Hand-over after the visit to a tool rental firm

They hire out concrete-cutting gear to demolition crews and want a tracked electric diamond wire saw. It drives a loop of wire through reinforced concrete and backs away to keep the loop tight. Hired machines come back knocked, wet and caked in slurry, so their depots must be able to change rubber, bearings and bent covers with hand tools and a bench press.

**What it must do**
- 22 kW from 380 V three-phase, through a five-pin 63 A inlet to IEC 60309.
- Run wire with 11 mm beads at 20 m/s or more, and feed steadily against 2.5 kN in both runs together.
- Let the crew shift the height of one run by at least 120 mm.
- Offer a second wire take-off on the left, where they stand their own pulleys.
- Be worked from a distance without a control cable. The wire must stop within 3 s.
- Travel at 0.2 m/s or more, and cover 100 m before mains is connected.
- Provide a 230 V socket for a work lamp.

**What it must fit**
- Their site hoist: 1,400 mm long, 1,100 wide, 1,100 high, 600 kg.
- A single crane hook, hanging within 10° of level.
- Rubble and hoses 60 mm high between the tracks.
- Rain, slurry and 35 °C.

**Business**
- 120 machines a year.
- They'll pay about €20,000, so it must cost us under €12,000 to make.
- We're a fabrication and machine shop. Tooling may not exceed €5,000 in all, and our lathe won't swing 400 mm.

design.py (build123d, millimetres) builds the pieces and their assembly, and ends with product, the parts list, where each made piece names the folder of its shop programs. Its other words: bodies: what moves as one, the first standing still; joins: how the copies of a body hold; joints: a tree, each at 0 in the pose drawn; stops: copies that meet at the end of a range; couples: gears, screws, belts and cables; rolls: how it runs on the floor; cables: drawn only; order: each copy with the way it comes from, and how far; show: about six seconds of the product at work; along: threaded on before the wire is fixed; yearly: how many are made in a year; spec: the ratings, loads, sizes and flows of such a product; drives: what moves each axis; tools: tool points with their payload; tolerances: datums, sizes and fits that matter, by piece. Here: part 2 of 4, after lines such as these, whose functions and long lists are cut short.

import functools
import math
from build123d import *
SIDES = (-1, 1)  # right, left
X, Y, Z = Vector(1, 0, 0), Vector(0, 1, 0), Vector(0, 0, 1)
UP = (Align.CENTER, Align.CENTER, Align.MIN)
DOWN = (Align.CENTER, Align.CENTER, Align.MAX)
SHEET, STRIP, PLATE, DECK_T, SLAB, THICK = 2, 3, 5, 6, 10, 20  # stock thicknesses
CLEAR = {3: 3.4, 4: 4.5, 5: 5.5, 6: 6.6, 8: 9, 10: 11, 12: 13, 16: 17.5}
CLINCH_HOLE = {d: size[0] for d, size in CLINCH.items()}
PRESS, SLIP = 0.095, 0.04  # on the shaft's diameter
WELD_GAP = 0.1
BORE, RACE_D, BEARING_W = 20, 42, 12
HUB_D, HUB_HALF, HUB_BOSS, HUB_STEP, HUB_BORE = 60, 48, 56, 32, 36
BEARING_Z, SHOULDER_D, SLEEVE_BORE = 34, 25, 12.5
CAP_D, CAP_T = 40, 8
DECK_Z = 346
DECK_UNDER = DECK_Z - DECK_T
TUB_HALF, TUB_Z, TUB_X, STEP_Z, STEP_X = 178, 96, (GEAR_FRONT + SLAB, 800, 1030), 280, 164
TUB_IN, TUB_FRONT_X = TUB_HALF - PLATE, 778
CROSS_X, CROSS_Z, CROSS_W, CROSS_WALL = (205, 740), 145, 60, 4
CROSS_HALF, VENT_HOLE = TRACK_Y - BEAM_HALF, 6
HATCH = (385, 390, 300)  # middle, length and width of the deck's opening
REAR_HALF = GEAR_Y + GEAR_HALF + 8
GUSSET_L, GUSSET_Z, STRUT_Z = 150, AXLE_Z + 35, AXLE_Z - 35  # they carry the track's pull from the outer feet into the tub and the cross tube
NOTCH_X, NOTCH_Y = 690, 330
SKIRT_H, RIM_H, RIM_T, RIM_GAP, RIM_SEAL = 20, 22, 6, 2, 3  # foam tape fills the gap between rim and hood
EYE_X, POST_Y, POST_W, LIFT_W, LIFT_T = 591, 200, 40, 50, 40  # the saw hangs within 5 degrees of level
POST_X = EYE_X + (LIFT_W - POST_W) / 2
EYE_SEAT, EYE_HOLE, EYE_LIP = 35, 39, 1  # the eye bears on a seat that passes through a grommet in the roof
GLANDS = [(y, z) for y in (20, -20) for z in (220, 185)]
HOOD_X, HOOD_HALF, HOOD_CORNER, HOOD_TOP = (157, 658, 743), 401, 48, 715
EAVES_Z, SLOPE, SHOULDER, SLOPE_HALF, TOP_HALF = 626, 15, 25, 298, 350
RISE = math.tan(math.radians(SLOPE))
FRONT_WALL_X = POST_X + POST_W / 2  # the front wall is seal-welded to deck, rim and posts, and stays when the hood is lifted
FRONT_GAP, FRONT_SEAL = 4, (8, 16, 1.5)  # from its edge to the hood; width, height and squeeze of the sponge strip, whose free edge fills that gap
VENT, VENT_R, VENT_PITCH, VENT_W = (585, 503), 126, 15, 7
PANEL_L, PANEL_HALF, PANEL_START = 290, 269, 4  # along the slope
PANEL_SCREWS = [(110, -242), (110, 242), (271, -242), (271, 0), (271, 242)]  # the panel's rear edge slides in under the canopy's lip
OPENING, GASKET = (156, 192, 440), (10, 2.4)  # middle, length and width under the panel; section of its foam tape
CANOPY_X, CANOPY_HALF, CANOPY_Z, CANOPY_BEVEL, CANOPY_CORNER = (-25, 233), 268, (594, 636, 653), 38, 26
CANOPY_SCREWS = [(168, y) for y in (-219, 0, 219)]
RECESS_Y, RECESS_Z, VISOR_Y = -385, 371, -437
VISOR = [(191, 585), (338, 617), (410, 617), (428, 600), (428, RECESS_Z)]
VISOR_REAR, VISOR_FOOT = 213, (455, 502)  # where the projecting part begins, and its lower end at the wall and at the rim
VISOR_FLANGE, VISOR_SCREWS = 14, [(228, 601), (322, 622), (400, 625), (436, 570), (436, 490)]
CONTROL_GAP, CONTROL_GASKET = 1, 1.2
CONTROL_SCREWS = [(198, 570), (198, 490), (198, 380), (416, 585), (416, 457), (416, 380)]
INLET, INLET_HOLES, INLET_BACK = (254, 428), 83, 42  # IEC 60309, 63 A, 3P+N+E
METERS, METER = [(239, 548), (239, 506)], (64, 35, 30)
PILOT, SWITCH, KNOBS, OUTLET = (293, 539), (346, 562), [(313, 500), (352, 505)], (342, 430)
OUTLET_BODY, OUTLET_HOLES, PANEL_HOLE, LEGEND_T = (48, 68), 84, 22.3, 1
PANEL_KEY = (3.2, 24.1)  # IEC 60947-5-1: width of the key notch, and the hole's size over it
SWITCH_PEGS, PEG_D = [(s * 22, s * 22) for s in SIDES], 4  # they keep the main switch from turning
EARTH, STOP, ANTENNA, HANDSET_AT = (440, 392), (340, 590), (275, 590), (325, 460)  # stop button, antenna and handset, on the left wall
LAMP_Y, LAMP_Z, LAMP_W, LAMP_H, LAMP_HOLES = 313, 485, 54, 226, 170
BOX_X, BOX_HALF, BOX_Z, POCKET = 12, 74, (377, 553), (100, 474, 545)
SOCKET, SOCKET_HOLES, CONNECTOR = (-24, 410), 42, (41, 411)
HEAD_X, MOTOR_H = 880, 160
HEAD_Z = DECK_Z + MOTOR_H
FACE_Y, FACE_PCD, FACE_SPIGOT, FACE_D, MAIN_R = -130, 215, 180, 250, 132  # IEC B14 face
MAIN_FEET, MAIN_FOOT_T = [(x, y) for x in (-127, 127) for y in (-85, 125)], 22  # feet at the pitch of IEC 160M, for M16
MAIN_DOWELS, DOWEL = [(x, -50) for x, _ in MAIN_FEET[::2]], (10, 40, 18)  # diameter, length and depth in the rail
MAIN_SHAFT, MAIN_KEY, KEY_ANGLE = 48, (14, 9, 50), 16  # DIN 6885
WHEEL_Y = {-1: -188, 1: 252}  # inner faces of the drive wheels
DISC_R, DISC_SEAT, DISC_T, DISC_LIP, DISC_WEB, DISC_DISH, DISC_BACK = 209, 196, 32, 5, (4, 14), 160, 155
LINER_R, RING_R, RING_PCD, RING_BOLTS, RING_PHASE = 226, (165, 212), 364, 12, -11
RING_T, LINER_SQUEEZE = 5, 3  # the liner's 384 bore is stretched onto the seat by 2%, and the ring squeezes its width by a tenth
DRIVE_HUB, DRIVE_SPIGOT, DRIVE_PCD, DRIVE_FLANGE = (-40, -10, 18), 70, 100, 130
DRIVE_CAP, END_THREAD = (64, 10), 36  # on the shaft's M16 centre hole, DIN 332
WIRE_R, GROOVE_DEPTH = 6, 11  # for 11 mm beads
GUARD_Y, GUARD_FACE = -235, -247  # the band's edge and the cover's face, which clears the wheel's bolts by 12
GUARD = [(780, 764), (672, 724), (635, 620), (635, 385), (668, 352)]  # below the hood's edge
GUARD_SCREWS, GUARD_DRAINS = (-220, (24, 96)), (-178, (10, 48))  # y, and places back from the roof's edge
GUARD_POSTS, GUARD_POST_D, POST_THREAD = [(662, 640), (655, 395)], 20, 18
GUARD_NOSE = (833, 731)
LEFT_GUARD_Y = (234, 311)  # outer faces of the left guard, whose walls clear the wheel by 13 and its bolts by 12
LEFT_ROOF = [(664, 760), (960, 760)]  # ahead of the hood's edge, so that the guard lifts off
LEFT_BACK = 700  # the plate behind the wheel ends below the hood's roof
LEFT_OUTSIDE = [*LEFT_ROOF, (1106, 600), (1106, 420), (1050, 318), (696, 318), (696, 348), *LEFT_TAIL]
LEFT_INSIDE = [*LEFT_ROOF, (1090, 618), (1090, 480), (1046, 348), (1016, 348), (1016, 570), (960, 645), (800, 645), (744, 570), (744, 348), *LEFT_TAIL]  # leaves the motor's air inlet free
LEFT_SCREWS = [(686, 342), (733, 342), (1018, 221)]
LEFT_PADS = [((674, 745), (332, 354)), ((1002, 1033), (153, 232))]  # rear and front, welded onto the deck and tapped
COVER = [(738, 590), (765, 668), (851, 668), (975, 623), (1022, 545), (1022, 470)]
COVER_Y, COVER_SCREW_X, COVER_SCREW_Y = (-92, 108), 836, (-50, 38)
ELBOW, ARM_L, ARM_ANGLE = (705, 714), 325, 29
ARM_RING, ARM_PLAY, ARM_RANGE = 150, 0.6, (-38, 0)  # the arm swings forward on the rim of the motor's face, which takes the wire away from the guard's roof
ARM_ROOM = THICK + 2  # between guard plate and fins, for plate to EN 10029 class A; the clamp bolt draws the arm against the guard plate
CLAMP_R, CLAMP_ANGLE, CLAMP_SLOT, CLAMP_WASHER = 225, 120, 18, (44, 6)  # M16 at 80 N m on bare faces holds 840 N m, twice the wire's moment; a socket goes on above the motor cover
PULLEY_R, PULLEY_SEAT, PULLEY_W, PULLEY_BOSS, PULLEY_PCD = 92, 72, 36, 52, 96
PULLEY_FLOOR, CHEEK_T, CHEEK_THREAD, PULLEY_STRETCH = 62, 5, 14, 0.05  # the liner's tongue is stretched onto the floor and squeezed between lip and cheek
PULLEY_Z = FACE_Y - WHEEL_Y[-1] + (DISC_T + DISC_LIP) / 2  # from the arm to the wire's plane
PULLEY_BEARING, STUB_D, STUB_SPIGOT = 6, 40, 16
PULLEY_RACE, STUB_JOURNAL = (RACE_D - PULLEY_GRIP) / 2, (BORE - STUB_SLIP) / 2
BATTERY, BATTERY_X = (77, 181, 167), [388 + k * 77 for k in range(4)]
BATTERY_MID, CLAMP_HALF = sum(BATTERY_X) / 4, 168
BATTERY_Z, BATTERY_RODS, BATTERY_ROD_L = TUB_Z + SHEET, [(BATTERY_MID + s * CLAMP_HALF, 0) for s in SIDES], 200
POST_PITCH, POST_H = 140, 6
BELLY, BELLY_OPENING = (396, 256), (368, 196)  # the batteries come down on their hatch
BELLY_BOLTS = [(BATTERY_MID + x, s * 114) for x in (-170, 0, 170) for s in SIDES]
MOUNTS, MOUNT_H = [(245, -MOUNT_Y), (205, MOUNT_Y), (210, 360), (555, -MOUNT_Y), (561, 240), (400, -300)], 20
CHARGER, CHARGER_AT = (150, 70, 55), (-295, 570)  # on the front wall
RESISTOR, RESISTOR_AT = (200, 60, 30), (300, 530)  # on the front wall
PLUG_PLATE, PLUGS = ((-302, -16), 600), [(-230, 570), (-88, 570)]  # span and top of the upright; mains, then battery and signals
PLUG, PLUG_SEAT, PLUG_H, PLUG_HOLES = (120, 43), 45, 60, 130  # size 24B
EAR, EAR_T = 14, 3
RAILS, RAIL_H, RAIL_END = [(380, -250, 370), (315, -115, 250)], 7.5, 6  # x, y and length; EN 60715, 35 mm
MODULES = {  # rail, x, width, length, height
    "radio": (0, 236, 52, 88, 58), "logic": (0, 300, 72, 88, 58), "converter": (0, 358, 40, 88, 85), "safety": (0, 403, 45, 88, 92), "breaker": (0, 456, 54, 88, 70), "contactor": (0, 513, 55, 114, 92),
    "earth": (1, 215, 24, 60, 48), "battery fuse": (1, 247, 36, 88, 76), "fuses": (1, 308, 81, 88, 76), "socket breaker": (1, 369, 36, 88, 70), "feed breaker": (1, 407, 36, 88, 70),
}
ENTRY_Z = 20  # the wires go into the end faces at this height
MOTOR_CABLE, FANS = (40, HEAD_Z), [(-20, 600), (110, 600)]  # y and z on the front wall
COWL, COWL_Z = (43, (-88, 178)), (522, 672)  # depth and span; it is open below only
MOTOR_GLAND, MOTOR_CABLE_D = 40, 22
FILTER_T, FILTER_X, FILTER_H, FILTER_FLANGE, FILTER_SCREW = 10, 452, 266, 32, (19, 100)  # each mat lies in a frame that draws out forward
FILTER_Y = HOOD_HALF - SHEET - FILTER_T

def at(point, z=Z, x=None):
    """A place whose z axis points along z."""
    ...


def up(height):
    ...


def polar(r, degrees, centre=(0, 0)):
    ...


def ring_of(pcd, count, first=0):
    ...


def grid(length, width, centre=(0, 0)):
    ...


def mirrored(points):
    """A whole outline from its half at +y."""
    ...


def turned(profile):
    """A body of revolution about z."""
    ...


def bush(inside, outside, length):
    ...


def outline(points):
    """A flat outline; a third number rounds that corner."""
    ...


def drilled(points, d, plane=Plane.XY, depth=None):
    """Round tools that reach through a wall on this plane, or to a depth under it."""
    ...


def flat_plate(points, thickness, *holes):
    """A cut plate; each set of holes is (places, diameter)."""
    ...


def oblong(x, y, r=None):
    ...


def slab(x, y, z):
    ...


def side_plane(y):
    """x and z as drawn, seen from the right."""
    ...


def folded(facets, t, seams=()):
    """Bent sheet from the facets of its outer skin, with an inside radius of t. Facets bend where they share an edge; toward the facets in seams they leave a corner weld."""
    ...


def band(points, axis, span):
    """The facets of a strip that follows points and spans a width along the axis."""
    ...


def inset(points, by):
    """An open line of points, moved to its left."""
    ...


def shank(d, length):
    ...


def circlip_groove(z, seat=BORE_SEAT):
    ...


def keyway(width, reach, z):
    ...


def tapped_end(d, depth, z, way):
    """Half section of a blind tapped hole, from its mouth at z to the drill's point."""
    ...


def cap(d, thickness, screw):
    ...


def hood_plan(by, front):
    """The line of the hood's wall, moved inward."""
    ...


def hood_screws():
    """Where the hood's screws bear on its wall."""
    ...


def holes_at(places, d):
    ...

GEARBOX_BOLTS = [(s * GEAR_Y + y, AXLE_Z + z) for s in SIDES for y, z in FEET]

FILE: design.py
def make_rear_plate():
    return flat_plate(oblong((-REAR_HALF, REAR_HALF), (TUB_Z, STEP_Z), 8), SLAB, (GEARBOX_BOLTS, 10), (GLANDS, 20))


OVERHANG = REAR_HALF - TUB_HALF - 4


def make_rear_gusset():
    return flat_plate([(0, 0), (GUSSET_L, 0), (GUSSET_L, 10), (12, OVERHANG), (0, OVERHANG)], SLAB)


def make_rear_strut():
    return flat_plate(oblong((0, CROSS_X[0] - CROSS_W / 2 - TUB_X[0] - WELD_GAP), (0, OVERHANG)), SLAB)


def square_tube(width, wall, length):
    with BuildPart() as part:
        with BuildSketch():
            RectangleRounded(width, width, 2 * wall)
            RectangleRounded(width - 2 * wall, width - 2 * wall, wall, mode=Mode.SUBTRACT)
        extrude(amount=length)
    return part.part


def make_cross_tube():
    with BuildPart() as part:
        add(square_tube(CROSS_W, CROSS_WALL, 2 * CROSS_HALF))
        add(drilled([(0, CROSS_HALF)], VENT_HOLE, side_plane(-CROSS_W / 2), 10), mode=Mode.SUBTRACT)
    return part.part


MOTOR_BOLTS = [(HEAD_X + x, y) for x, y in MAIN_FEET]


def make_deck():
    front, tongue = HOOD_X[2] + 5, TUB_HALF + 2
    half = [(x, y, 4) for x, y in reversed(hood_plan(-2, front)[:3])] + [(front, NOTCH_Y, 6), (NOTCH_X, NOTCH_Y, 8), (NOTCH_X, tongue, 8), (TUB_X[2] + 5, tongue, 8)]
    with BuildPart() as part:
        add(flat_plate(mirrored(half), DECK_T, (MOTOR_BOLTS, CLEAR[16]), ([(HEAD_X + x, y) for x, y in MAIN_DOWELS], DOWEL[0] + 2), (MOUNTS, 6), ([(POST_X, s * POST_Y) for s in SIDES], 10)))
        with BuildSketch():
            with Locations((HATCH[0], 0)):
                RectangleRounded(*HATCH[1:], 15)
        extrude(amount=DECK_T, mode=Mode.SUBTRACT)
    return part.part


def make_deck_skirt():
    with BuildPart() as part:
        add(folded(band(hood_plan(1, HOOD_X[2] + 2), 2, (DECK_UNDER - SKIRT_H, DECK_UNDER)), STRIP))
    return part.part


def make_deck_rim():
    with BuildPart() as part:
        add(folded(band(hood_plan(SHEET + RIM_GAP, HOOD_X[2] - 5), 2, (DECK_Z, DECK_Z + RIM_H)), RIM_T))
        add(holes_at(hood_screws(), 6), mode=Mode.SUBTRACT)
    return part.part


def make_rim_seal():
    with BuildPart() as part:
        add(folded(band(hood_plan(SHEET + RIM_GAP - RIM_SEAL, HOOD_X[2] - 5), 2, (DECK_Z, DECK_Z + RIM_H)), RIM_SEAL))
        add(holes_at(hood_screws(), CLEAR[6] + 0.4), mode=Mode.SUBTRACT)
    return part.part


RAIL_ROOM = 3  # at each end: the rails go between the tub's walls already welded to the deck
RAIL_SECTION, RAIL_HALF, RAIL_BOLTS = (40, 20), TUB_IN - RAIL_ROOM, [(0, y) for _, y in MAIN_FEET[:2]]


def make_motor_rail():
    with BuildPart() as part:
        Box(RAIL_SECTION[0], 2 * RAIL_HALF, RAIL_SECTION[1], align=DOWN)
        with Locations(*RAIL_BOLTS):
            Hole(8)
        with Locations((0, MAIN_DOWELS[0][1])):
            Hole(DOWEL[0] / 2)
    return part.part


LIFT_TOP = HOOD_TOP + EYE_LIP - CAP_T
POST_L, POST_WALL, LIFT_HALF = LIFT_TOP - LIFT_T - DECK_Z, 3, POST_Y + POST_W / 2 + 6


def make_post():
    return square_tube(POST_W, POST_WALL, POST_L)


def make_lifting_beam():
    with BuildPart() as part:
        Box(LIFT_W, 2 * LIFT_HALF, LIFT_T, align=DOWN)
        Hole(8)
    return part.part


def make_eye_seat():
    return cap(EYE_SEAT, CAP_T, 16)


# Hood, welded and dressed


def roof_z(x, y):
    return EAVES_Z + RISE * (x - HOOD_X[0] - max(y - SLOPE_HALF, 0))


def roof_x(y, z):
    return HOOD_X[0] + (z - roof_z(HOOD_X[0], y)) / RISE


def flipped(facet):
    return [(x, -y, z) for x, y, z in facet]


SHOULDER_Z = HOOD_TOP - (HOOD_HALF - TOP_HALF) * math.tan(math.radians(SHOULDER))
SLOPE_PLANE = Plane((HOOD_X[0], 0, EAVES_Z), x_dir=(1, 0, RISE), z_dir=(-RISE, 0, 1))


def hood_facets():
    """The outer skin: roof, left shoulder, right shoulder and wall."""
    rear, brow, front = HOOD_X
    eaves, inner, outer = [(x, y, roof_z(x, y)) for x, y in ((rear, SLOPE_HALF), (rear, HOOD_HALF - HOOD_CORNER), (rear + HOOD_CORNER, HOOD_HALF))]
    ridge, peak, knee = [(roof_x(y, z), y, z) for y, z in ((SLOPE_HALF, HOOD_TOP), (TOP_HALF, HOOD_TOP), (HOOD_HALF, SHOULDER_Z))]
    top_front, side_front = (brow, TOP_HALF, HOOD_TOP), (front, HOOD_HALF, SHOULDER_Z)
    foot = lambda p: (*p[:2], DECK_Z)
    roof = [mirrored([eaves, ridge]), mirrored([ridge, peak, top_front])]
    shoulder = [[eaves, inner, outer, knee, peak, ridge], [peak, knee, side_front, top_front]]
    flank = [[foot(inner), foot(outer), outer, inner], [foot(outer), foot(side_front), side_front, knee, outer]]
    return roof, shoulder, [flipped(f) for f in shoulder], [mirrored([foot(inner), inner, eaves]), *flank, *map(flipped, flank)]


def hood_sheet(which):
    groups = hood_facets()
    return folded(groups[which], SHEET, [facet for k, group in enumerate(groups) if k != which for facet in group])


def make_hood_roof():
    with BuildPart() as part:
        add(hood_sheet(0))
        with BuildSketch(SLOPE_PLANE):
            with Locations((OPENING[0], 0)):
                RectangleRounded(*OPENING[1:], 15)
            with Locations(*PANEL_SCREWS):
                Circle(CLINCH_HOLE[6] / 2)
        extrude(amount=-SHEET, mode=Mode.SUBTRACT)
        add(drilled([(EYE_X, 0)], EYE_HOLE, Plane.XY.offset(HOOD_TOP)), mode=Mode.SUBTRACT)
    return part.part


def make_left_shoulder():
    with BuildPart() as part:
        add(hood_sheet(1))
    return part.part


def make_right_shoulder():
    with BuildPart() as part:
        add(mirror(hood_sheet(1), Plane.XZ, mode=Mode.PRIVATE))
    return part.part


def vent():
    """Three fields of slots in a circle."""
    with BuildSketch() as field:
        for k in range(8):
            v = (k + 0.5) * VENT_PITCH
            start, end = 8 - v / math.tan(math.radians(60)), math.sqrt(VENT_R**2 - (v + VENT_W / 2) ** 2)
            with Locations(((start + end) / 2, v)):
                SlotOverall(end - max(start, -end), VENT_W)
    with BuildSketch() as fields:
        with Locations(VENT):
            with PolarLocations(0, 3, start_angle=-30):
                add(field.sketch)
    return fields.sketch


LAMP_STUDS = [(s * LAMP_Y, LAMP_Z + k * LAMP_HOLES / 2) for s in SIDES for k in SIDES]


def key_notches(points):
    """Beside the round holes of switches that are turned."""
    width, over = PANEL_KEY
    with BuildSketch() as notches:
        with Locations(*points):
            Rectangle(over - PANEL_HOLE / 2, width, align=(Align.MIN, Align.CENTER))
    return notches.sketch


def make_hood_wall():
    rear, corner = HOOD_X[0], HOOD_X[0] + HOOD_CORNER + 3
    (x0, z0), (x1, z1), *rest = inset(VISOR, WELD_GAP)
    sill, lintel = RECESS_Z - SHEET - WELD_GAP, z0 + (corner - x0) * (z1 - z0) / (x1 - x0)
    edge = (rear + HOOD_CORNER - HOOD_HALF - RECESS_Y, RECESS_Y)
    with BuildPart() as part:
        add(hood_sheet(3))
        with BuildSketch(Plane.XZ):
            add(vent())
        extrude(amount=HOOD_HALF, both=True, mode=Mode.SUBTRACT)
        with BuildSketch(side_plane(-HOOD_HALF)):
            Polygon((corner, sill), (corner, lintel), (x1, z1), *rest[:-1], (rest[-1][0], sill), align=None)
        extrude(amount=-SHEET, mode=Mode.SUBTRACT)
        with BuildSketch(Plane.XY.offset(sill)):  # the recess runs on round the corner
            Polygon(polar(-10, 45, edge), polar(10, 45, edge), (corner, RECESS_Y), (corner, -HOOD_HALF - 10), align=None)
        extrude(amount=lintel - sill, mode=Mode.SUBTRACT)
        add(holes_at(hood_screws(), CLEAR[6] + 0.4), mode=Mode.SUBTRACT)
        add(drilled(VISOR_SCREWS, CLINCH_HOLE[4], side_plane(-HOOD_HALF)), mode=Mode.SUBTRACT)
        add(drilled([EARTH], CLEAR[6], side_plane(-HOOD_HALF)) + drilled([STOP, ANTENNA], PANEL_HOLE, side_plane(HOOD_HALF)), mode=Mode.SUBTRACT)
        with BuildSketch(side_plane(HOOD_HALF)):
            add(key_notches([STOP]))
        extrude(amount=SHEET, mode=Mode.SUBTRACT)
        back = Plane.YZ.offset(rear)
        add(drilled(LAMP_STUDS, CLEAR[4], back) + drilled([(s * LAMP_Y, LAMP_Z) for s in SIDES], 12, back), mode=Mode.SUBTRACT)
        with BuildSketch(back):
            with Locations((0, SOCKET[1] + 14)):
                RectangleRounded(2 * BOX_HALF - 24, 72, 8)  # behind the socket box
        extrude(amount=SHEET, mode=Mode.SUBTRACT)
    return part.part


FILTER_TOP = VENT[1] + FILTER_H / 2
FILTER_SCREWS = [(s * (FILTER_Y - FILTER_SCREW[0]), VENT[1] + k * FILTER_SCREW[1]) for s in SIDES for k in SIDES]
WALL_SCREWS = [(y, z + s * (size[0] + EAR) / 2) for size, (y, z) in ((CHARGER, CHARGER_AT), (RESISTOR, RESISTOR_AT)) for s in SIDES]


def hood_arch(by, foot):
    """The hood's section at the front wall, from the left side over the roof, this far inside its sheet."""
    left = [(HOOD_HALF, foot), (HOOD_HALF, SHOULDER_Z), (TOP_HALF, HOOD_TOP)]
    return inset([*left, *[(-y, z) for y, z in reversed(left)]], SHEET + by)


def make_hood_front():
    rim, slot = HOOD_HALF - SHEET - RIM_GAP - RIM_T - WELD_GAP, FILTER_Y - 2 * SHEET - 1
    left = [(rim, DECK_Z), (rim, DECK_Z + RIM_H), (slot, DECK_Z + RIM_H), (slot, FILTER_TOP + 1)]
    points = [*left, *hood_arch(FRONT_GAP, FILTER_TOP + 1), *[(-y, z) for y, z in reversed(left)]]
    with BuildPart() as part:
        add(flat_plate(points, SHEET, ([MOTOR_CABLE], MOTOR_GLAND + 0.5), (FILTER_SCREWS, CLINCH_HOLE[6]), (WALL_SCREWS, CLINCH_HOLE[4]), *[(grid(FAN_P, FAN_P, fan), CLINCH_HOLE[4]) for fan in FANS]))
        with BuildSketch():
            for v in range(-50, 51, 10):  # the fans' grilles
                with Locations(*[(y, z + v) for y, z in FANS]):
                    SlotOverall(2 * round(math.sqrt((FAN_BORE / 2) ** 2 - v**2)), VENT_W)
        extrude(amount=SHEET, mode=Mode.SUBTRACT)
    return part.part


def make_front_seal():
    width, height, squeeze = FRONT_SEAL
    return flat_plate([*hood_arch(-squeeze, FILTER_TOP + 1), *reversed(hood_arch(height - squeeze, FILTER_TOP + 1))], width)


def make_fan_cowl():
    (depth, (right, left)), wall = COWL, FRONT_WALL_X + SHEET
    with BuildPart() as part:
        add(folded(band([(wall, right), (wall + depth, right), (wall + depth, left), (wall, left)], 2, COWL_Z), SHEET))
    return part.part


def make_cowl_lid():
    (depth, (right, left)), wall = COWL, FRONT_WALL_X + SHEET
    return flat_plate([(wall, right), (wall + depth, right, 2 * SHEET), (wall + depth, left, 2 * SHEET), (wall, left)], SHEET)


FILTER_L = FRONT_WALL_X + 2 * SHEET - FILTER_X


def make_filter_frame():
    """Its origin is the corner between the mat's seat and the flange."""
    with BuildPart() as part:
        add(folded(band([(-FILTER_L, 0), (0, 0), (0, -FILTER_FLANGE)], 2, (-FILTER_H / 2, FILTER_H / 2)), SHEET))
        with BuildSketch(Plane.XZ):
            with Locations((-FILTER_L / 2 - 2, 0)):
                with GridLocations(0, 86, 1, 3):
                    RectangleRounded(FILTER_L - 22, 78, 6)
        extrude(amount=SHEET, mode=Mode.SUBTRACT)
        add(drilled([(-FILTER_SCREW[0], s * FILTER_SCREW[1]) for s in SIDES], CLEAR[6] + 0.4, Plane.YZ), mode=Mode.SUBTRACT)
    return part.part


def visor_top(x):
    (x0, z0), (x1, z1) = VISOR[:2]
    return z0 + (x - x0) * (z1 - z0) / (x1 - x0)


def visor_line():
    """The line of the projecting part where it meets the wall."""
    return [(VISOR_REAR, visor_top(VISOR_REAR)), *VISOR[1:-1], (VISOR[-1][0], VISOR_FOOT[0])]


def make_recess_edge():
    """The strip behind the wall, which carries the recess frame."""
    flush = VISOR[0][0] + HOOD_HALF + RECESS_Y
    facets = band(VISOR, 1, (RECESS_Y, -HOOD_HALF))
    facets[0][-1] = (flush, -HOOD_HALF, visor_top(flush))
    with BuildPart() as part:
        add(folded(facets, SHEET))
    return part.part


def make_visor_flange():
    line = visor_line()
    return flat_plate([*inset(line, WELD_GAP), *reversed(inset(line, VISOR_FLANGE))], SHEET, (VISOR_SCREWS, CLEAR[4]))


def make_visor():
    facets = band(visor_line(), 1, (-HOOD_HALF, VISOR_Y))
    facets[0][-1:] = [(VISOR_REAR + 8, VISOR_Y, visor_top(VISOR_REAR + 8)), (VISOR_REAR, VISOR_Y + 6, visor_top(VISOR_REAR))]
    facets[-1][2] = (VISOR[-1][0], VISOR_Y, VISOR_FOOT[1])
    with BuildPart() as part:
        add(folded(facets, SHEET))
    return part.part


def make_recess_sill():
    rear, front = VISOR[0][0], VISOR[-1][0]
    return flat_plate([(rear, RECESS_Y), (rear + HOOD_HALF + RECESS_Y, -HOOD_HALF), (front, -HOOD_HALF), (front, RECESS_Y)], SHEET)


RECESS_OPENING = [(205, 380, 3), (205, 576, 5), (335, 604, 5), (405, 604, 5), (405, 380, 3)]


def make_recess_frame():
    (rear, top), *points, (front, _) = inset(VISOR, 4)
    low = RECESS_Z - SHEET
    with BuildPart() as part:
        add(flat_plate([(VISOR[0][0], low), (VISOR[0][0], top - 1), *points, (front, low)], SHEET, (CONTROL_SCREWS, CLINCH_HOLE[4])))
        with BuildSketch():
            add(outline(RECESS_OPENING))
        extrude(amount=SHEET, mode=Mode.SUBTRACT)
    return part.part


def control_outline():
    (_, top), *points, (front, _) = inset(VISOR, -SHEET - 1.5)
    rear, low = VISOR[0][0] + 1, RECESS_Z + 1
    return [(rear, low), (rear, top), *points, (front, low)]


def make_control_gasket():
    with BuildPart() as part:
        add(flat_plate(control_outline(), CONTROL_GASKET, (CONTROL_SCREWS, CLEAR[4])))
        with BuildSketch():
            add(outline(RECESS_OPENING))
        extrude(amount=CONTROL_GASKET, mode=Mode.SUBTRACT)
    return part.part


INLET_SCREWS = grid(INLET_HOLES, INLET_HOLES, INLET)
OUTLET_SCREWS = [(OUTLET[0], OUTLET[1] + s * OUTLET_HOLES / 2) for s in SIDES]
METER_CUT = (METER[0] - 5, METER[1] - 5)


def make_control_plate():
    pegs = [(SWITCH[0] + x, SWITCH[1] + y) for x, y in SWITCH_PEGS]
    with BuildPart() as part:
        add(flat_plate(control_outline(), SHEET, (CONTROL_SCREWS, CLEAR[4]), (INLET_SCREWS, CLEAR[5]), (OUTLET_SCREWS, CLINCH_HOLE[4]), ([INLET], 71), ([PILOT, SWITCH, *KNOBS], PANEL_HOLE), (pegs, CLEAR[PEG_D])))
        with BuildSketch():
            add(key_notches(KNOBS))
            with Locations(*METERS):
                Rectangle(METER_CUT[0] + 0.4, METER_CUT[1] + 0.4)
            with Locations(OUTLET):
                Rectangle(OUTLET_BODY[0] + 1, OUTLET_BODY[1] + 1)
        extrude(amount=SHEET, mode=Mode.SUBTRACT)
    return part.part


def make_access_panel():
    return flat_plate(oblong((PANEL_START, PANEL_START + PANEL_L), (-PANEL_HALF, PANEL_HALF), 3), SHEET, (PANEL_SCREWS, CLEAR[6]))


def make_panel_gasket():
    (middle, length, width), (tape, thickness) = OPENING, GASKET
    with BuildPart() as part:
        with BuildSketch():
            with Locations((middle, 0)):
                RectangleRounded(length + 2 * tape, width + 2 * tape, 15 + tape)
                RectangleRounded(length, width, 15, mode=Mode.SUBTRACT)
        extrude(amount=thickness)
    return part.part


SOCKET_SCREWS = grid(SOCKET_HOLES, SOCKET_HOLES, SOCKET)


def make_socket_box():
    (low, high), (width, sill, lintel), face = BOX_Z, POCKET, Plane.YZ.offset(BOX_X)
    with BuildPart() as part:
        add(folded(band([(HOOD_X[0], high), (BOX_X, high), (BOX_X, low), (HOOD_X[0], low)], 1, (-BOX_HALF, BOX_HALF)), SHEET))
        with BuildSketch(face):
            add(outline(oblong((-width / 2, width / 2), (sill, lintel - 2), 2)))
        extrude(amount=SHEET, mode=Mode.SUBTRACT)
        add(drilled([SOCKET], 41, face) + drilled(SOCKET_SCREWS, CLINCH_HOLE[4], face) + drilled([CONNECTOR], PANEL_HOLE, face), mode=Mode.SUBTRACT)
    return part.part


def make_box_side():
    rear, low, high = BOX_X + SHEET + WELD_GAP, BOX_Z[0] + SHEET + WELD_GAP, BOX_Z[1] - SHEET - WELD_GAP
    return flat_plate([(rear, low, SHEET), (HOOD_X[0], low), (HOOD_X[0], high), (rear, high, SHEET)], SHEET)


def make_box_shelf():
    half = BOX_HALF - SHEET - WELD_GAP
    return flat_plate(oblong((BOX_X + SHEET, HOOD_X[0]), (-half, half)), SHEET)


def canopy_facets():
    """The canopy's outer skin, and that of its left corner."""
    (rear, front), (hem, knee, top), wall = CANOPY_X, CANOPY_Z, HOOD_X[0] - 1
    apex, nose = (rear + CANOPY_BEVEL, CANOPY_HALF - CANOPY_BEVEL, top), (front, CANOPY_HALF - CANOPY_BEVEL, top)
    back, flank, end = (rear, CANOPY_HALF - CANOPY_CORNER, knee), (rear + CANOPY_CORNER, CANOPY_HALF, knee), (wall, CANOPY_HALF, knee)
    foot = lambda p: (*p[:2], hem)
    side = [[apex, nose, end, flank], [flank, end, foot(end), foot(flank)]]
    return [mirrored([apex, nose]), mirrored([apex, back]), mirrored([back, foot(back)]), *side, *map(flipped, side)], [[back, flank, foot(flank), foot(back)], [apex, back, flank]]


def make_canopy():
    canopy, corner = canopy_facets()
    with BuildPart() as part:
        add(folded(canopy, SHEET, corner + [flipped(f) for f in corner]))
        with BuildSketch(Plane.XZ):
            with Locations((73, CANOPY_Z[0] + 19)):
                with GridLocations(15, 0, 8, 1):
                    SlotOverall(24, 6, rotation=90)
        extrude(amount=CANOPY_HALF, both=True, mode=Mode.SUBTRACT)
        add(drilled(CANOPY_SCREWS, CLEAR[6], Plane.XY.offset(CANOPY_Z[2])), mode=Mode.SUBTRACT)
    return part.part


def make_canopy_corner():
    canopy, corner = canopy_facets()
    with BuildPart() as part:
        add(folded(corner, SHEET, canopy))
    return part.part


def make_canopy_rail():
    rear, top, half = HOOD_X[0] - SHEET, CANOPY_Z[2] - SHEET, CANOPY_HALF - CANOPY_BEVEL - 1
    with BuildPart() as part:
        add(folded(band([(rear, top - 50), (rear, top), (rear + 25, top)], 1, (-half, half)), SHEET))
        add(drilled(CANOPY_SCREWS, CLINCH_HOLE[6], Plane.XY.offset(top)), mode=Mode.SUBTRACT)
    return part.part


# Main motor, bought as one unit; its origin lies on its axis, in the middle of the machine

MAIN_CORE, MAIN_BORE, MAIN_END, MAIN_COWL = 118, 112, 162, 208
MAIN_TERMINAL = 185  # from the axis to the rear of the terminal box
SHOULDERS = {s: WHEEL_Y[s] + s * DRIVE_HUB[0] for s in SIDES}
SHAFT_END = DRIVE_HUB[2] - DRIVE_HUB[0] - 2
KEY_SEAT = MAIN_SHAFT / 2 - 5.5
ALONG_Y = at((0, 0, 0), Y)
COVER_SCREWS = [place for y in COVER_SCREW_Y for place in (at((COVER_SCREW_X, y, COVER[1][1])), at((COVER[-1][0], y, HEAD_Z), X))]
COVER_BOSSES, BOSS_THREAD = [Pos(-HEAD_X, 0, -HEAD_Z) * place * up(-SHEET) for place in COVER_SCREWS], 14


def make_main_frame():
    rear_face = FACE_Y + ARM_ROOM  # the fins end here, and keep the arm on the rim
    with BuildPart() as part:
        with Locations(ALONG_Y):
            add(turned([(0, FACE_Y - 4), (FACE_SPIGOT / 2, FACE_Y - 4, 0.5), (FACE_SPIGOT / 2, FACE_Y), (FACE_D / 2, FACE_Y, 1), (FACE_D / 2, rear_face + 6), (MAIN_CORE, rear_face + 6), (MAIN_CORE, MAIN_END), (0, MAIN_END)]))
        with BuildSketch(side_plane(rear_face)):
            with PolarLocations((MAIN_R + MAIN_CORE) / 2 - 2, 36, start_angle=5):
                Rectangle(MAIN_R - MAIN_CORE + 2, 5)
            for s in SIDES:
                Polygon((s * 150, -MOTOR_H), (s * 150, MAIN_FOOT_T - MOTOR_H), (s * 104, MAIN_FOOT_T - MOTOR_H), (s * 98, -60), (s * 72, -88), (s * 84, -MOTOR_H), align=None)
        extrude(amount=rear_face - 150)
        add(slab((-MAIN_TERMINAL, -100), (MOTOR_CABLE[0] - 60, MOTOR_CABLE[0] + 60), (-52, 52)))
        with Locations(*COVER_BOSSES):
            Cylinder(9, 58, align=DOWN)
        with Locations(at((-MAIN_TERMINAL, MOTOR_CABLE[0], 0), -X)):
            Cylinder(17, 20, align=UP)  # gland
        add(slab((6 - MAIN_TERMINAL, -126), (MOTOR_CABLE[0] - 54, MOTOR_CABLE[0] + 54), (-46, 46)), mode=Mode.SUBTRACT)
        with Locations(ALONG_Y):
            add(turned([(0, FACE_Y - 4), (28, FACE_Y - 4), (28, FACE_Y), (55, FACE_Y), (55, FACE_Y + 27), (MAIN_BORE, FACE_Y + 27), (MAIN_BORE, MAIN_END - 16), (55, MAIN_END - 16), (55, MAIN_END), (0, MAIN_END)]), mode=Mode.SUBTRACT)
        add(drilled(MAIN_FEET, 18.5, Plane.XY.offset(MAIN_FOOT_T - MOTOR_H), MAIN_FOOT_T), mode=Mode.SUBTRACT)
        add(drilled(MAIN_DOWELS, DOWEL[0] + 0.1, Plane.XY.offset(MAIN_FOOT_T - MOTOR_H), MAIN_FOOT_T), mode=Mode.SUBTRACT)
        add(drilled(ring_of(FACE_PCD, 4, 45), 12, side_plane(FACE_Y), 24), mode=Mode.SUBTRACT)
        with Locations(*COVER_BOSSES):
            Cylinder(3, BOSS_THREAD, align=DOWN, mode=Mode.SUBTRACT)
    return part.part


def make_main_stator():
    start, end = FACE_Y + 29, MAIN_END - 18
    return turned([(86, start), (106, start, 5), (106, start + 16), (MAIN_BORE, start + 16), (MAIN_BORE, end - 16), (106, end - 16), (106, end, 5), (86, end), (86, end - 16), (82, end - 16), (82, start + 16), (86, start + 16)])


def make_main_rotor():
    near, far = SHOULDERS[-1], SHOULDERS[1]
    start, end, seat = FACE_Y + 45, MAIN_END - 34, (MAIN_SHAFT - SLIP) / 2
    with BuildPart() as part:
        add(turned([*tapped_end(16, END_THREAD, near - SHAFT_END, 1)[::-1], (seat, near - SHAFT_END, 1), (seat, near), (27.45, near), (27.45, FACE_Y + 27), (32, FACE_Y + 27), (32, start), (81, start), (81, end), (32, end), (32, MAIN_END - 27), (27.45, MAIN_END - 27), (27.45, far), (seat, far), (seat, far + SHAFT_END, 1), *tapped_end(16, END_THREAD, far + SHAFT_END, -1)]))
        with Locations((0, 0, MAIN_END + 6)):  # fan
            Cylinder(MAIN_BORE, 3, align=UP)
            with PolarLocations(75, 9):
                Box(70, 3, 28, align=UP)
        for s in SIDES:
            with BuildSketch(Plane((KEY_SEAT, 0, SHOULDERS[s] + s * SHAFT_END / 2), x_dir=Z, z_dir=X)):
                SlotOverall(MAIN_KEY[2], MAIN_KEY[0])
            extrude(amount=MAIN_KEY[1], mode=Mode.SUBTRACT)
    return part.part


def make_main_cowl():
    start = 150
    with BuildPart() as part:
        add(turned([(MAIN_R - 2, start), (MAIN_R, start), (MAIN_R, MAIN_COWL, 8), (42, MAIN_COWL), (42, MAIN_COWL - 2), (MAIN_R - 2, MAIN_COWL - 2, 7)]))
        with PolarLocations(85, 24):
            with Locations((0, 0, MAIN_COWL)):
                Box(60, 8, 6, mode=Mode.SUBTRACT)
    return part.part


def make_motor_cover():
    with BuildPart() as part:
        add(folded(band(COVER, 1, COVER_Y), SHEET))
        add(holes_at(COVER_SCREWS, CLEAR[6]), mode=Mode.SUBTRACT)
    return part.part


# Drive wheels; z points outward from the disc's inner face

DRIVE_KEYWAY = (MAIN_KEY[0], MAIN_SHAFT / 2 + 3.8)
DRIVE_BOLTS, RIM_BOLTS = ring_of(DRIVE_PCD, 6, 30), ring_of(RING_PCD, RING_BOLTS, RING_PHASE)


def make_drive_hub():
    (start, flange, end), bore, spigot = DRIVE_HUB, MAIN_SHAFT / 2, (DRIVE_SPIGOT - SLIP) / 2
    with BuildPart() as part:
        add(turned([(bore, start, 0.5), (38, start, 1), (38, flange), (DRIVE_FLANGE / 2, flange, 1), (DRIVE_FLANGE / 2, DISC_WEB[0], 1), (spigot, DISC_WEB[0]), (spigot, end, 1), (bore, end, 0.5)]))
        add(keyway(*DRIVE_KEYWAY, (start, end)), mode=Mode.SUBTRACT)
        with Locations(*DRIVE_BOLTS):
            Hole(5)
    return part.part


def make_drive_disc():
    back, front = DISC_WEB
    with BuildPart() as part:
        add(turned([(DRIVE_SPIGOT / 2, back), (DISC_BACK, back), (DISC_BACK, 0), (DISC_R, 0), (DISC_R, DISC_LIP), (DISC_SEAT, DISC_LIP), (DISC_SEAT, DISC_T), (DISC_DISH, DISC_T), (DISC_DISH, front), (DRIVE_SPIGOT / 2, front)]))
        with Locations(*DRIVE_BOLTS):
            Hole(CLEAR[10] / 2)
        with Locations(*RIM_BOLTS):
            Hole(4)
    return part.part


def liner(inside, outside, z):
    """A rubber ring with the wire's groove."""
    middle, floor = sum(z) / 2, outside - GROOVE_DEPTH + WIRE_R
    with BuildPart() as part:
        with BuildSketch(Plane.XZ):
            add(outline([(inside, z[0]), (outside, z[0], 3), (outside, z[1], 3), (inside, z[1])]))
            with Locations((floor, middle)):
                Circle(WIRE_R, mode=Mode.SUBTRACT)
            Polygon((floor, middle - WIRE_R), (outside + 1, middle - WIRE_R - 3), (outside + 1, middle + WIRE_R + 3), (floor, middle + WIRE_R), align=None, mode=Mode.SUBTRACT)
        revolve(axis=Axis.Z)
    return part.part


def make_drive_liner():
    return liner(DISC_SEAT, LINER_R, (DISC_LIP - LINER_SQUEEZE / 2, DISC_T + LINER_SQUEEZE / 2))


def make_clamp_ring():
    with BuildPart() as part:
        add(bush(2 * RING_R[0], 2 * RING_R[1], RING_T))
        with Locations(*RIM_BOLTS):
            Hole(CLEAR[8] / 2)
    return part.part


def make_drive_cap():
    return cap(*DRIVE_CAP, 16)


# Wheel guard and guide arm

CLAMP = polar(CLAMP_R, CLAMP_ANGLE, (HEAD_X, HEAD_Z))
FACE_BOLTS = [(HEAD_X + x, HEAD_Z + z) for x, z in ring_of(FACE_PCD, 4, 45)]


def on_guard_roof(y, backs):
    (x0, z0), (x1, z1) = GUARD[:2]
    way = Vector(x1 - x0, 0, z1 - z0).normalized()
    return [at(Vector(x0, y, z0) + way * back, Y.cross(way), Y) for back in backs]


def make_guard_plate():
    corners = [GUARD[0], *[(*p, 2 * STRIP) for p in GUARD[1:-1]], GUARD[-1], (940, GUARD[-1][1], 20), (1012, 450, 20), (1012, 560, 20), (*GUARD_NOSE, 20)]
    return flat_plate(corners, SLAB, ([(HEAD_X, HEAD_Z)], FACE_SPIGOT + 0.4), (FACE_BOLTS, CLEAR[12]), ([CLAMP], CLEAR[16]))


def make_guard_band():
    with BuildPart() as part:
        add(folded(band(GUARD, 1, (GUARD_Y, FACE_Y - SLAB)), STRIP))
        add(holes_at(on_guard_roof(*GUARD_SCREWS), CLEAR[6] + 0.4) + holes_at(on_guard_roof(*GUARD_DRAINS), 4), mode=Mode.SUBTRACT)
    return part.part


GUARD_POST_L = FACE_Y - SLAB - GUARD_FACE - PLATE


def make_guard_post():
    return turned([(0, 0), (GUARD_POST_D / 2, 0, 0.5), (GUARD_POST_D / 2, GUARD_POST_L, 0.5), *tapped_end(8, POST_THREAD, GUARD_POST_L, -1)])


def make_guard_cover():
    """Its flange lies under the band's roof, cut back beside the wire; two posts carry its rear edge."""
    tip, corner, *rear = inset(GUARD, STRIP)
    way = (Vector(*corner) - Vector(*tip)).normalized()
    corner, cut = [tuple(Vector(*p) + way * by)[:2] for p, by in ((corner, -10), (tip, 14))]
    wall = [(x, GUARD_FACE, z) for x, z in (tip, corner, *rear, (935, rear[-1][1]), (959, 397), GUARD_NOSE)]
    edge = GUARD_SCREWS[0] + 10
    with BuildPart() as part:
        add(folded([wall, [*wall[:2], (corner[0], edge, corner[1]), (cut[0], edge, cut[1]), (tip[0], edge - 12, tip[1])]], PLATE))
        add(holes_at(on_guard_roof(*GUARD_SCREWS), CLINCH_HOLE[6]) + drilled(GUARD_POSTS, CLEAR[8], side_plane(GUARD_FACE)), mode=Mode.SUBTRACT)
    return part.part


def make_left_guard():
    """A saddle over the left wheel, too deep to bend in one piece: each wall is bent with half the roof, and the halves are butt-welded along its middle."""
    inner, outer = LEFT_GUARD_Y
    walls = [[(x, y, z) for x, z in points] for points, y in ((LEFT_OUTSIDE, outer), (LEFT_INSIDE, inner))]
    roof = [*walls[0][:2], walls[1][1], walls[1][0]]
    with BuildPart() as part:
        add(folded([*walls, roof], PLATE))
    return part.part


def make_guard_back():
    """It closes the left guard above the hood."""
    right, left = LEFT_GUARD_Y[0] + PLATE + WELD_GAP, LEFT_GUARD_Y[1] - PLATE - WELD_GAP
    top = LEFT_ROOF[0][1] - PLATE
    return flat_plate([(right, LEFT_BACK), (left, LEFT_BACK), (left, top - 7), (left - 7, top), (right + 7, top), (right, top - 7)], PLATE)


def make_rear_pad():
    return flat_plate(oblong(*LEFT_PADS[0]), THICK, (LEFT_SCREWS[:2], 8))


def make_front_pad():
    return flat_plate(oblong(*LEFT_PADS[1]), THICK, (LEFT_SCREWS[2:], 8))


def make_rear_foot():
    return flat_plate(oblong((674, 745), (LEFT_GUARD_Y[1] + WELD_GAP, 354)), SLAB, (LEFT_SCREWS[:2], CLEAR[8]))


def make_front_foot():
    return flat_plate(oblong((1004, 1044), (211, LEFT_GUARD_Y[0] - WELD_GAP)), SLAB, (LEFT_SCREWS[2:], CLEAR[8]))


STUB_SEAT, STUB_THREAD = 20, 28
ARM_ROOT = (ELBOW[0] - HEAD_X, ELBOW[1] - HEAD_Z)
ARM_TIP = polar(ARM_L, ARM_ANGLE, ARM_ROOT)


def make_arm():
    """A tapered bar on a slotted quadrant and a ring; its origin lies on the motor's axis."""
    first, last = [CLAMP_ANGLE - turn for turn in reversed(ARM_RANGE)]
    inside = math.degrees((CLAMP_SLOT - 16) / 2 / CLAMP_R)
    with BuildPart() as part:
        with BuildSketch():
            with Locations(Location(ARM_ROOT, ARM_ANGLE)):
                Circle(35)
                add(outline([(0, -35), (ARM_L + 25, -27, 3), (ARM_L + 25, 29, 3), (0, 35)]))
            Circle(ARM_RING)  # ring and quadrant
            SlotArc(CenterArc((0, 0), CLAMP_R, first, last - first), CLAMP_WASHER[0] + 8)
            Polygon((0, 0), polar(ARM_RING - 5, 85), polar(110, ARM_ANGLE, ARM_ROOT), ARM_ROOT, polar(CLAMP_R, last), polar(CLAMP_R - 10, last + 5), align=None)
            SlotArc(CenterArc((0, 0), CLAMP_R, first + inside, last - first - 2 * inside), CLAMP_SLOT, mode=Mode.SUBTRACT)  # its ends stop on the bolt
            Circle((FACE_D + ARM_PLAY) / 2, mode=Mode.SUBTRACT)
            with Locations(ARM_TIP):
                Circle(STUB_SEAT / 2, mode=Mode.SUBTRACT)
        extrude(amount=THICK)
    return part.part


def make_clamp_washer():
    return cap(*CLAMP_WASHER, 16)


STUB_BEARINGS = (PULLEY_Z - PULLEY_BEARING - BEARING_W, PULLEY_Z + PULLEY_BEARING)
STUB_L = STUB_BEARINGS[1] + BEARING_W + 5

def make_stub_axle():
    first, spigot = STUB_BEARINGS[0], (STUB_SEAT - SLIP) / 2
    return turned([*tapped_end(12, STUB_THREAD, -STUB_SPIGOT, 1)[::-1], (spigot, -STUB_SPIGOT, 1), (spigot, 0), (STUB_D / 2, 0, 1), (STUB_D / 2, first - 3, 1), (SHOULDER_D / 2, first - 3), (SHOULDER_D / 2, first), (STUB_JOURNAL, first), *circlip_groove(STUB_BEARINGS[1] + BEARING_W, STUB_JOURNAL), (STUB_JOURNAL, STUB_L, 1), (0, STUB_L)])


PULLEY_NOSE, PULLEY_HOLES = PULLEY_W / 2 + 5, ring_of(PULLEY_PCD, 4)
CAP_PLUG, CAP_RECESS, CAP_H, CAP_DISH = 4, (34, 3), 7, (30, 1.5)
TONGUE = PULLEY_W / 2 - CHEEK_T


def make_pulley():
    half, race, boss = PULLEY_W / 2, PULLEY_RACE, PULLEY_BOSS / 2
    rim = [(PULLEY_SEAT, -half, 1), (PULLEY_SEAT, -TONGUE, 0.5), (PULLEY_FLOOR, -TONGUE), (PULLEY_FLOOR, TONGUE, 1), (boss, TONGUE)]
    with BuildPart() as part:
        add(turned([(race, -half, 0.5), *rim, (boss, PULLEY_NOSE, 0.5), (race, PULLEY_NOSE, 0.5), (race, PULLEY_BEARING), (HUB_BORE / 2, PULLEY_BEARING), (HUB_BORE / 2, -PULLEY_BEARING), (race, -PULLEY_BEARING)]))
        with Locations(*PULLEY_HOLES):
            add(turned([(0, TONGUE), *tapped_end(6, CHEEK_THREAD, TONGUE, -1)]), mode=Mode.SUBTRACT)
    return part.part


def make_pulley_cheek():
    with BuildPart() as part:
        add(bush(PULLEY_BOSS + 0.4, 2 * PULLEY_SEAT, CHEEK_T))
        with Locations(*PULLEY_HOLES):
            Hole(CLEAR[6] / 2)
    return part.part


def make_pulley_liner():
    bore, half = PULLEY_FLOOR * (1 - PULLEY_STRETCH), TONGUE + LINER_SQUEEZE / 2
    with BuildPart() as part:
        add(liner(PULLEY_SEAT, PULLEY_R, (-PULLEY_W / 2, PULLEY_W / 2)))
        add(up(-half) * bush(2 * bore, 2 * PULLEY_SEAT, 2 * half))
    return part.part


def make_pulley_cap():
    plug, (recess, floor), (dish, sunk) = PULLEY_RACE + PRESS / 2, CAP_RECESS, CAP_DISH
    return turned([(0, floor), (recess / 2, floor), (recess / 2, -CAP_PLUG), (plug, -CAP_PLUG, 0.5), (plug, 0), (PULLEY_BOSS / 2, 0), (PULLEY_BOSS / 2, CAP_H, 2), (dish / 2, CAP_H), (dish / 2, CAP_H - sunk), (0, CAP_H - sunk)])


# Fittings on the hood, bought; z points out of the panel that carries them


def make_inlet_flange():
    with BuildPart() as part:
        with BuildSketch():
            RectangleRounded(100, 100, 8)
        extrude(amount=12)
        add(turned([(0, -INLET_BACK), (35, -INLET_BACK, 3), (35, 0), (40, 0), (40, 12), (53, 12), (53, 45, 1), (47, 45), (47, 30), (0, 30)]))
        with Locations((0, 0, 14)):
            with PolarLocations(53, 8, start_angle=22.5):
                Box(3, 3, 28, align=UP)  # grip ribs of the locking ring
        with Locations(*grid(INLET_HOLES, INLET_HOLES)):
            Hole(CLEAR[5] / 2)
    return part.part


INLET_PINS = ring_of(37, 5)


def make_inlet_sleeve():
    with BuildPart() as part:
        add(turned([(0, 30), (47, 30), (47, 38), (34.75, 38), (34.75, 103, 1), (31.5, 103), (31.5, 42), (0, 42)]))
        add(slab((33, 37.5), (-3, 3), (38, 100)))  # key
        add(drilled(INLET_PINS, 8, Plane.XY.offset(42), 10), mode=Mode.SUBTRACT)
    return part.part


def make_inlet_pin():
    return turned([(0, -10), (4, -10), (4, 52, 2), (0, 52)])


def make_meter():
    width, height, depth = METER
    with BuildPart() as part:
        with BuildSketch():
            RectangleRounded(width, height, 2)
        extrude(amount=5)
        Box(*METER_CUT, depth, align=DOWN)
        for s in SIDES:  # spring catches
            with BuildSketch(Plane.XZ):
                Polygon(*[(s * (METER_CUT[0] / 2 + u), z) for u, z in ((-1, -SHEET), (0.7, -SHEET), (0, -SHEET - 8), (-1, -SHEET - 8))], align=None)
            extrude(amount=5, both=True)
        add(slab((6 - width / 2, width / 2 - 6), (6 - height / 2, height / 2 - 6), (4, 5)), mode=Mode.SUBTRACT)
    return part.part


def make_meter_window():
    with BuildPart() as part:
        Box(METER[0] - 12, METER[1] - 12, 0.8, align=UP)
    return part.part


def make_pilot_lamp():
    return turned([(0, -40), (10, -40), (10, -14), (11, -14), (11, 0), (13, 0), (13, 4), (10, 4), (10, 10, 2), (0, 10)])


def key_lug():
    return slab((10, 12.7), (-1.5, 1.5), (-SHEET, 0))


def make_knob():
    with BuildPart() as part:
        add(key_lug())
        add(turned([(0, -36), (10, -36), (10, -14), (11, -14), (11, 0), (17, 0), (17, 16, 2), (0, 16)]))
        with BuildSketch(Plane.XY.offset(16)):
            Circle(15)
        with BuildSketch(Plane.XY.offset(36)):
            SlotOverall(28, 16, rotation=60)
        loft()
    return part.part


def make_legend_plate():
    with BuildPart() as part:
        add(flat_plate(oblong((-13.5, 13.5), (-14, 24), 2), LEGEND_T, ([(0, 0)], PANEL_HOLE)))
        with BuildSketch():
            add(key_notches([(0, 0)]))
        extrude(amount=LEGEND_T, mode=Mode.SUBTRACT)
    return part.part


def make_panel_nut():  # M22 x 1.5
    with BuildPart() as part:
        add(bush(22, 29, 4))
        with PolarLocations(14.5, 6):
            Box(3, 3, 8, mode=Mode.SUBTRACT)
    return part.part


SWITCH_DEPTH = 72


def make_switch_body():
    with BuildPart() as part:
        with BuildSketch(Plane.XY.offset(-SHEET)):
            RectangleRounded(58, 58, 8)
        extrude(amount=SHEET - SWITCH_DEPTH)
        with Locations((0, 0, -SHEET)):
            Cylinder(11, SHEET + 7, align=UP)
            with Locations(*SWITCH_PEGS):
                Cylinder(PEG_D / 2, SHEET, align=UP)
    return part.part


def make_switch_plate():
    with BuildPart() as part:
        with BuildSketch():
            RectangleRounded(64, 64, 3)
        extrude(amount=7)
        Hole(11)
    return part.part


def make_switch_handle():
    with BuildPart() as part:
        add(turned([(0, 0), (19, 0), (19, 9, 2), (0, 9)]))
        with BuildSketch():
            with Locations((0, -8)):
                SlotOverall(54, 13, rotation=90)
        extrude(amount=32)
    return part.part


def make_outlet():
    with BuildPart() as part:
        with BuildSketch():
            RectangleRounded(60, 96, 4)
        extrude(amount=4)
        with BuildSketch():
            RectangleRounded(54, 70, 4)
        extrude(amount=14)  # flap
        add(slab((-22, 22), (28, 34), (0, 17)))
        Box(*OUTLET_BODY, 55, align=DOWN)
        with Locations(*[(0, s * OUTLET_HOLES / 2) for s in SIDES]):
            Hole(CLEAR[4] / 2)
    return part.part


def make_stop_button():
    with BuildPart() as part:
        add(turned([(0, -47), (10.5, -47), (10.5, -14), (11, -14), (11, 0), (15, 0), (15, 11), (9, 11), (9, 20), (20, 20, 1), (20, 32, 1), (14, 38), (0, 39)]))
        add(key_lug())
    return part.part


HANDSET, HANDSET_STOP, HANDSET_MAGNET, MAGNET_X = (190, 90, 40), (0, 20), (40, 6), 55


def make_handset():
    """A paddle for each track, knobs for wire speed and feed, buttons for start and reset."""
    length, width, depth = HANDSET
    with BuildPart() as part:
        with BuildSketch():
            RectangleRounded(length, width, 14)
        extrude(amount=depth)
        chamfer(part.edges().group_by(Axis.Z)[-1], 3)
        with Locations((*HANDSET_STOP, depth)):
            Cylinder(11, 16, align=DOWN, mode=Mode.SUBTRACT)
        for s in SIDES:
            with Locations((s * MAGNET_X, 0)):
                Cylinder(HANDSET_MAGNET[0] / 2 + 0.1, HANDSET_MAGNET[1], align=UP, mode=Mode.SUBTRACT)
            with Locations((s * 70, 0, depth)):
                Box(22, 44, 5, align=UP)
                Box(16, 8, 22, align=UP)
            with Locations((s * 38, 20, depth)):
                Cylinder(9, 14, align=UP)
            with Locations((s * 20, -22, depth)):
                Cylinder(8, 4, align=UP)
    return part.part


def make_handset_magnet():
    d, height = HANDSET_MAGNET
    return turned([(0, 0), (d / 2, 0), (d / 2, height), (0, height)])


def make_handset_stop():
    return turned([(0, -14), (11, -14), (11, 0), (14, 0), (14, 4), (9, 4), (9, 10), (15, 10, 1), (15, 20, 3), (0, 20)])


def make_antenna():
    return turned([(0, -14), (11, -14), (11, 0), (23, 0), (23, 8), (17, 15), (0, 15)])


def make_socket():  # 230 V 16 A with a lid
    with BuildPart() as part:
        with BuildSketch():
            RectangleRounded(52, 52, 5)
        extrude(amount=4)
        add(turned([(0, -28), (20, -28), (20, 0), (23, 0), (23, 14), (25, 14), (25, 20, 2), (0, 22)]))
        add(slab((-11, 11), (15, 34), (0.5, 20)))  # hinge
        with Locations(*grid(SOCKET_HOLES, SOCKET_HOLES)):
            Hole(CLEAR[4] / 2)
    return part.part


def make_connector():
    with BuildPart() as part:
        with BuildSketch():
            RectangleRounded(34, 26, 3)
        extrude(amount=3)
        with BuildSketch():
            RectangleRounded(26, 22, 3)
        extrude(amount=14)
        Cylinder(11, 14, align=DOWN)
    return part.part


LAMP_BASE, LAMP_STUD, LENSES = 8, 10, (110, 60, 52)  # red, amber, clear


def make_lamp_base():
    with BuildPart() as part:
        with BuildSketch():
            RectangleRounded(LAMP_W, LAMP_H, 6)
        extrude(amount=LAMP_BASE)
        with Locations(*[(0, s * LAMP_HOLES / 2) for s in SIDES]):
            add(shank(4, LAMP_STUD))
    return part.part


def lens(length):
    with BuildPart() as part:
        with BuildSketch():
            RectangleRounded(LAMP_W - 3, length, 4)
        extrude(amount=9)
        fillet(part.edges().group_by(Axis.Z)[-1], 3)
        with Locations((0, 0, 9)):
            with GridLocations(20, 18, 2, int(length / 18)):
                Cone(6, 3, 1.5, align=UP)  # one boss over each LED
    return part.part


# Batteries and electrical plate


def make_battery():
    with BuildPart() as part:
        with BuildSketch():
            RectangleRounded(*BATTERY[:2], 4)
        extrude(amount=BATTERY[2])
        with Locations(*[(0, s * POST_PITCH / 2, BATTERY[2] + POST_H) for s in SIDES]):
            Box(14, 14, POST_H, align=DOWN)  # posts, tapped M5
            Cylinder(2.5, 10, align=DOWN, mode=Mode.SUBTRACT)
    return part.part


def make_battery_hatch():
    length, width = BELLY
    return flat_plate(oblong((BATTERY_MID - length / 2, BATTERY_MID + length / 2), (-width / 2, width / 2), 10), PLATE, (BELLY_BOLTS, CLEAR[6] + 0.4), (BATTERY_RODS, 8))


def make_battery_tray():
    x, y = [size / 2 + 2 * SHEET for size in (BATTERY_X[-1] - BATTERY_X[0] + BATTERY[0], BATTERY[1])]
    notch = [(x, y - 8), (x - 8, y - 8), (x - 8, y)]
    floor = mirrored(notch + [(-u, v) for u, v in reversed(notch)])
    lips = band(floor + floor[:1], 2, (0, 25))[2::3]
    with BuildPart() as part:
        add(folded([[(*p, 0) for p in floor], *lips], SHEET))
    return part.part


def make_battery_clamp():
    with BuildPart() as part:
        add(folded(band([(-20, 18), (-20, 0), (20, 0), (20, 18)], 0, (-CLAMP_HALF - 14, CLAMP_HALF + 14)), SHEET))
        add(drilled([(s * CLAMP_HALF, 0) for s in SIDES], CLEAR[8]), mode=Mode.SUBTRACT)
    return part.part


def make_mount():  # 25 x 20, M6 stud and tapped hole
    with BuildPart() as part:
        add(turned([(0, 0), (12.5, 0), (12.5, MOUNT_H), (3, MOUNT_H), (3, MOUNT_H - 9), (0, MOUNT_H - 9)]))
        add(shank(6, 10))
    return part.part


def ears(size, centre=(0, 0), count=2):
    """Screw places on the two ears at a case's shorter ends."""
    length, width = size[:2]
    if count == 4:
        return grid(length + EAR, width - 30, centre)
    return [(centre[0] + s * (length + EAR) / 2, centre[1]) if length > width else (centre[0], centre[1] + s * (width + EAR) / 2) for s in SIDES]


def case(size, count, screw):
    """A drive's case: a finned sink, a body with a keypad, and two ears."""
    length, width, height = size
    with BuildPart() as part:
        Box(length + 2 * EAR * (length > width), width + 2 * EAR * (length < width), EAR_T, align=UP)
        with BuildSketch():
            RectangleRounded(length, width, 4)
        extrude(amount=height)
        with Locations((0, 0, EAR_T + 2)):
            with GridLocations(0, 10, 1, int(width / 10) - 1):
                Box(length, 6, height / 4, align=UP, mode=Mode.SUBTRACT)
        with Locations((length / 6, 0, height)):
            Box(length / 3, width / 2, 3, align=UP)
        with Locations(*ears(size, count=count)):
            Hole(CLEAR[screw] / 2)
    return part.part


def make_rail(length):
    with BuildPart() as part:
        with BuildSketch(Plane.YZ):
            half = [(13.5, 0), (13.5, RAIL_H - 1), (17.5, RAIL_H - 1), (17.5, RAIL_H), (12.5, RAIL_H), (12.5, 1)]
            Polygon(*half, *[(-y, z) for y, z in reversed(half)], align=None)
        extrude(amount=length / 2, both=True)
        with Locations(*[(s * (length / 2 - RAIL_END), 0) for s in SIDES]):
            Hole(CLEAR[4] / 2)
    return part.part


def module(name):
    """A device for the 35 mm rail, with wire entries in both end faces and their screws on its shoulders."""
    *_, width, length, height = MODULES[name]
    poles = [(x, s) for x in range(-9 * (width // 18 - 1), width // 2 - 8, 18) for s in SIDES]
    half = [(17.5, RAIL_H), (17.5, RAIL_H - 1), (17, RAIL_H - 1), (17.5, RAIL_H - 4), (length / 2, RAIL_H - 4), (length / 2, height - 16), (22.5, height - 16), (22.5, height)]
    with BuildPart() as part:
        with BuildSketch(Plane.YZ):
            Polygon(*half, *[(-y, z) for y, z in reversed(half)], align=None)
        extrude(amount=width / 2, both=True)
        with Locations((0, 0, height)):
            Box(width - 10, 14, 4, align=UP)
        with Locations(*[at((x, s * length / 2, ENTRY_Z), s * Y) for x, s in poles]):
            Box(10, 10, 4, align=DOWN, mode=Mode.SUBTRACT)
        with Locations(*[(x, s * (length / 2 - 4), height - 16) for x, s in poles]):
            Cylinder(2.5, 4, align=DOWN, mode=Mode.SUBTRACT)
    return part.part


def make_resistor():
    length, width, height = RESISTOR
    with BuildPart() as part:
        Box(length + 2 * EAR, width, EAR_T, align=UP)
        Box(*RESISTOR, align=UP)
        with Locations((0, 0, height)):
            with GridLocations(0, 8, 1, 7):
                Box(length, 4, 4, align=DOWN, mode=Mode.SUBTRACT)
        with Locations(*ears(RESISTOR)):
            Hole(CLEAR[4] / 2)
    return part.part


PLUG_SCREWS, PLUG_DEPTH = [(y + s * PLUG_HOLES / 2, z) for y, z in PLUGS for s in SIDES], 12


def plug_insert(play):
    """The contact insert, with a coding rib on one side."""
    with BuildSketch() as insert:
        RectangleRounded(PLUG[0] - 16 + 2 * play, PLUG[1] - 16 + 2 * play, 2)
        with Locations((30, PLUG[1] / 2 - 8)):
            Rectangle(5 + 2 * play, 5 + 2 * play)
    return insert.sketch


def make_hood_socket():
    with BuildPart() as part:
        Box(PLUG_HOLES + 10, PLUG[1], EAR_T, align=UP)
        with BuildSketch():
            RectangleRounded(*PLUG, 4)
        extrude(amount=PLUG_SEAT)
        with BuildSketch(Plane.XY.offset(PLUG_SEAT)):
            add(plug_insert(0.2))
        extrude(amount=-PLUG_DEPTH - 1, mode=Mode.SUBTRACT)
        for s in SIDES:  # locking levers, which hook over the plug's pegs
            with BuildSketch(Plane.YZ):
                Polygon(*[(s * (PLUG[1] / 2 + u), PLUG_SEAT + v) for u, v in ((-1, -20), (4, -20), (4, 13), (2, 13), (0.2, 9), (0.2, 6.6), (2, 6.6), (2, -2), (-1, -2))], align=None)
            extrude(amount=15, both=True)
        with Locations(*[(s * PLUG_HOLES / 2, 0) for s in SIDES]):
            Hole(CLEAR[4] / 2)
    return part.part


def make_hood_plug():
    with BuildPart() as part:
        with BuildSketch():
            RectangleRounded(*PLUG, 4)
        extrude(amount=PLUG_H)
        chamfer(part.edges().group_by(Axis.Z)[-1], 3)
        with BuildSketch():
            add(plug_insert(0))
        extrude(amount=-PLUG_DEPTH)
        with Locations((0, 0, 5)):
            Box(24, PLUG[1] + 1.6, 3)  # pegs
    return part.part
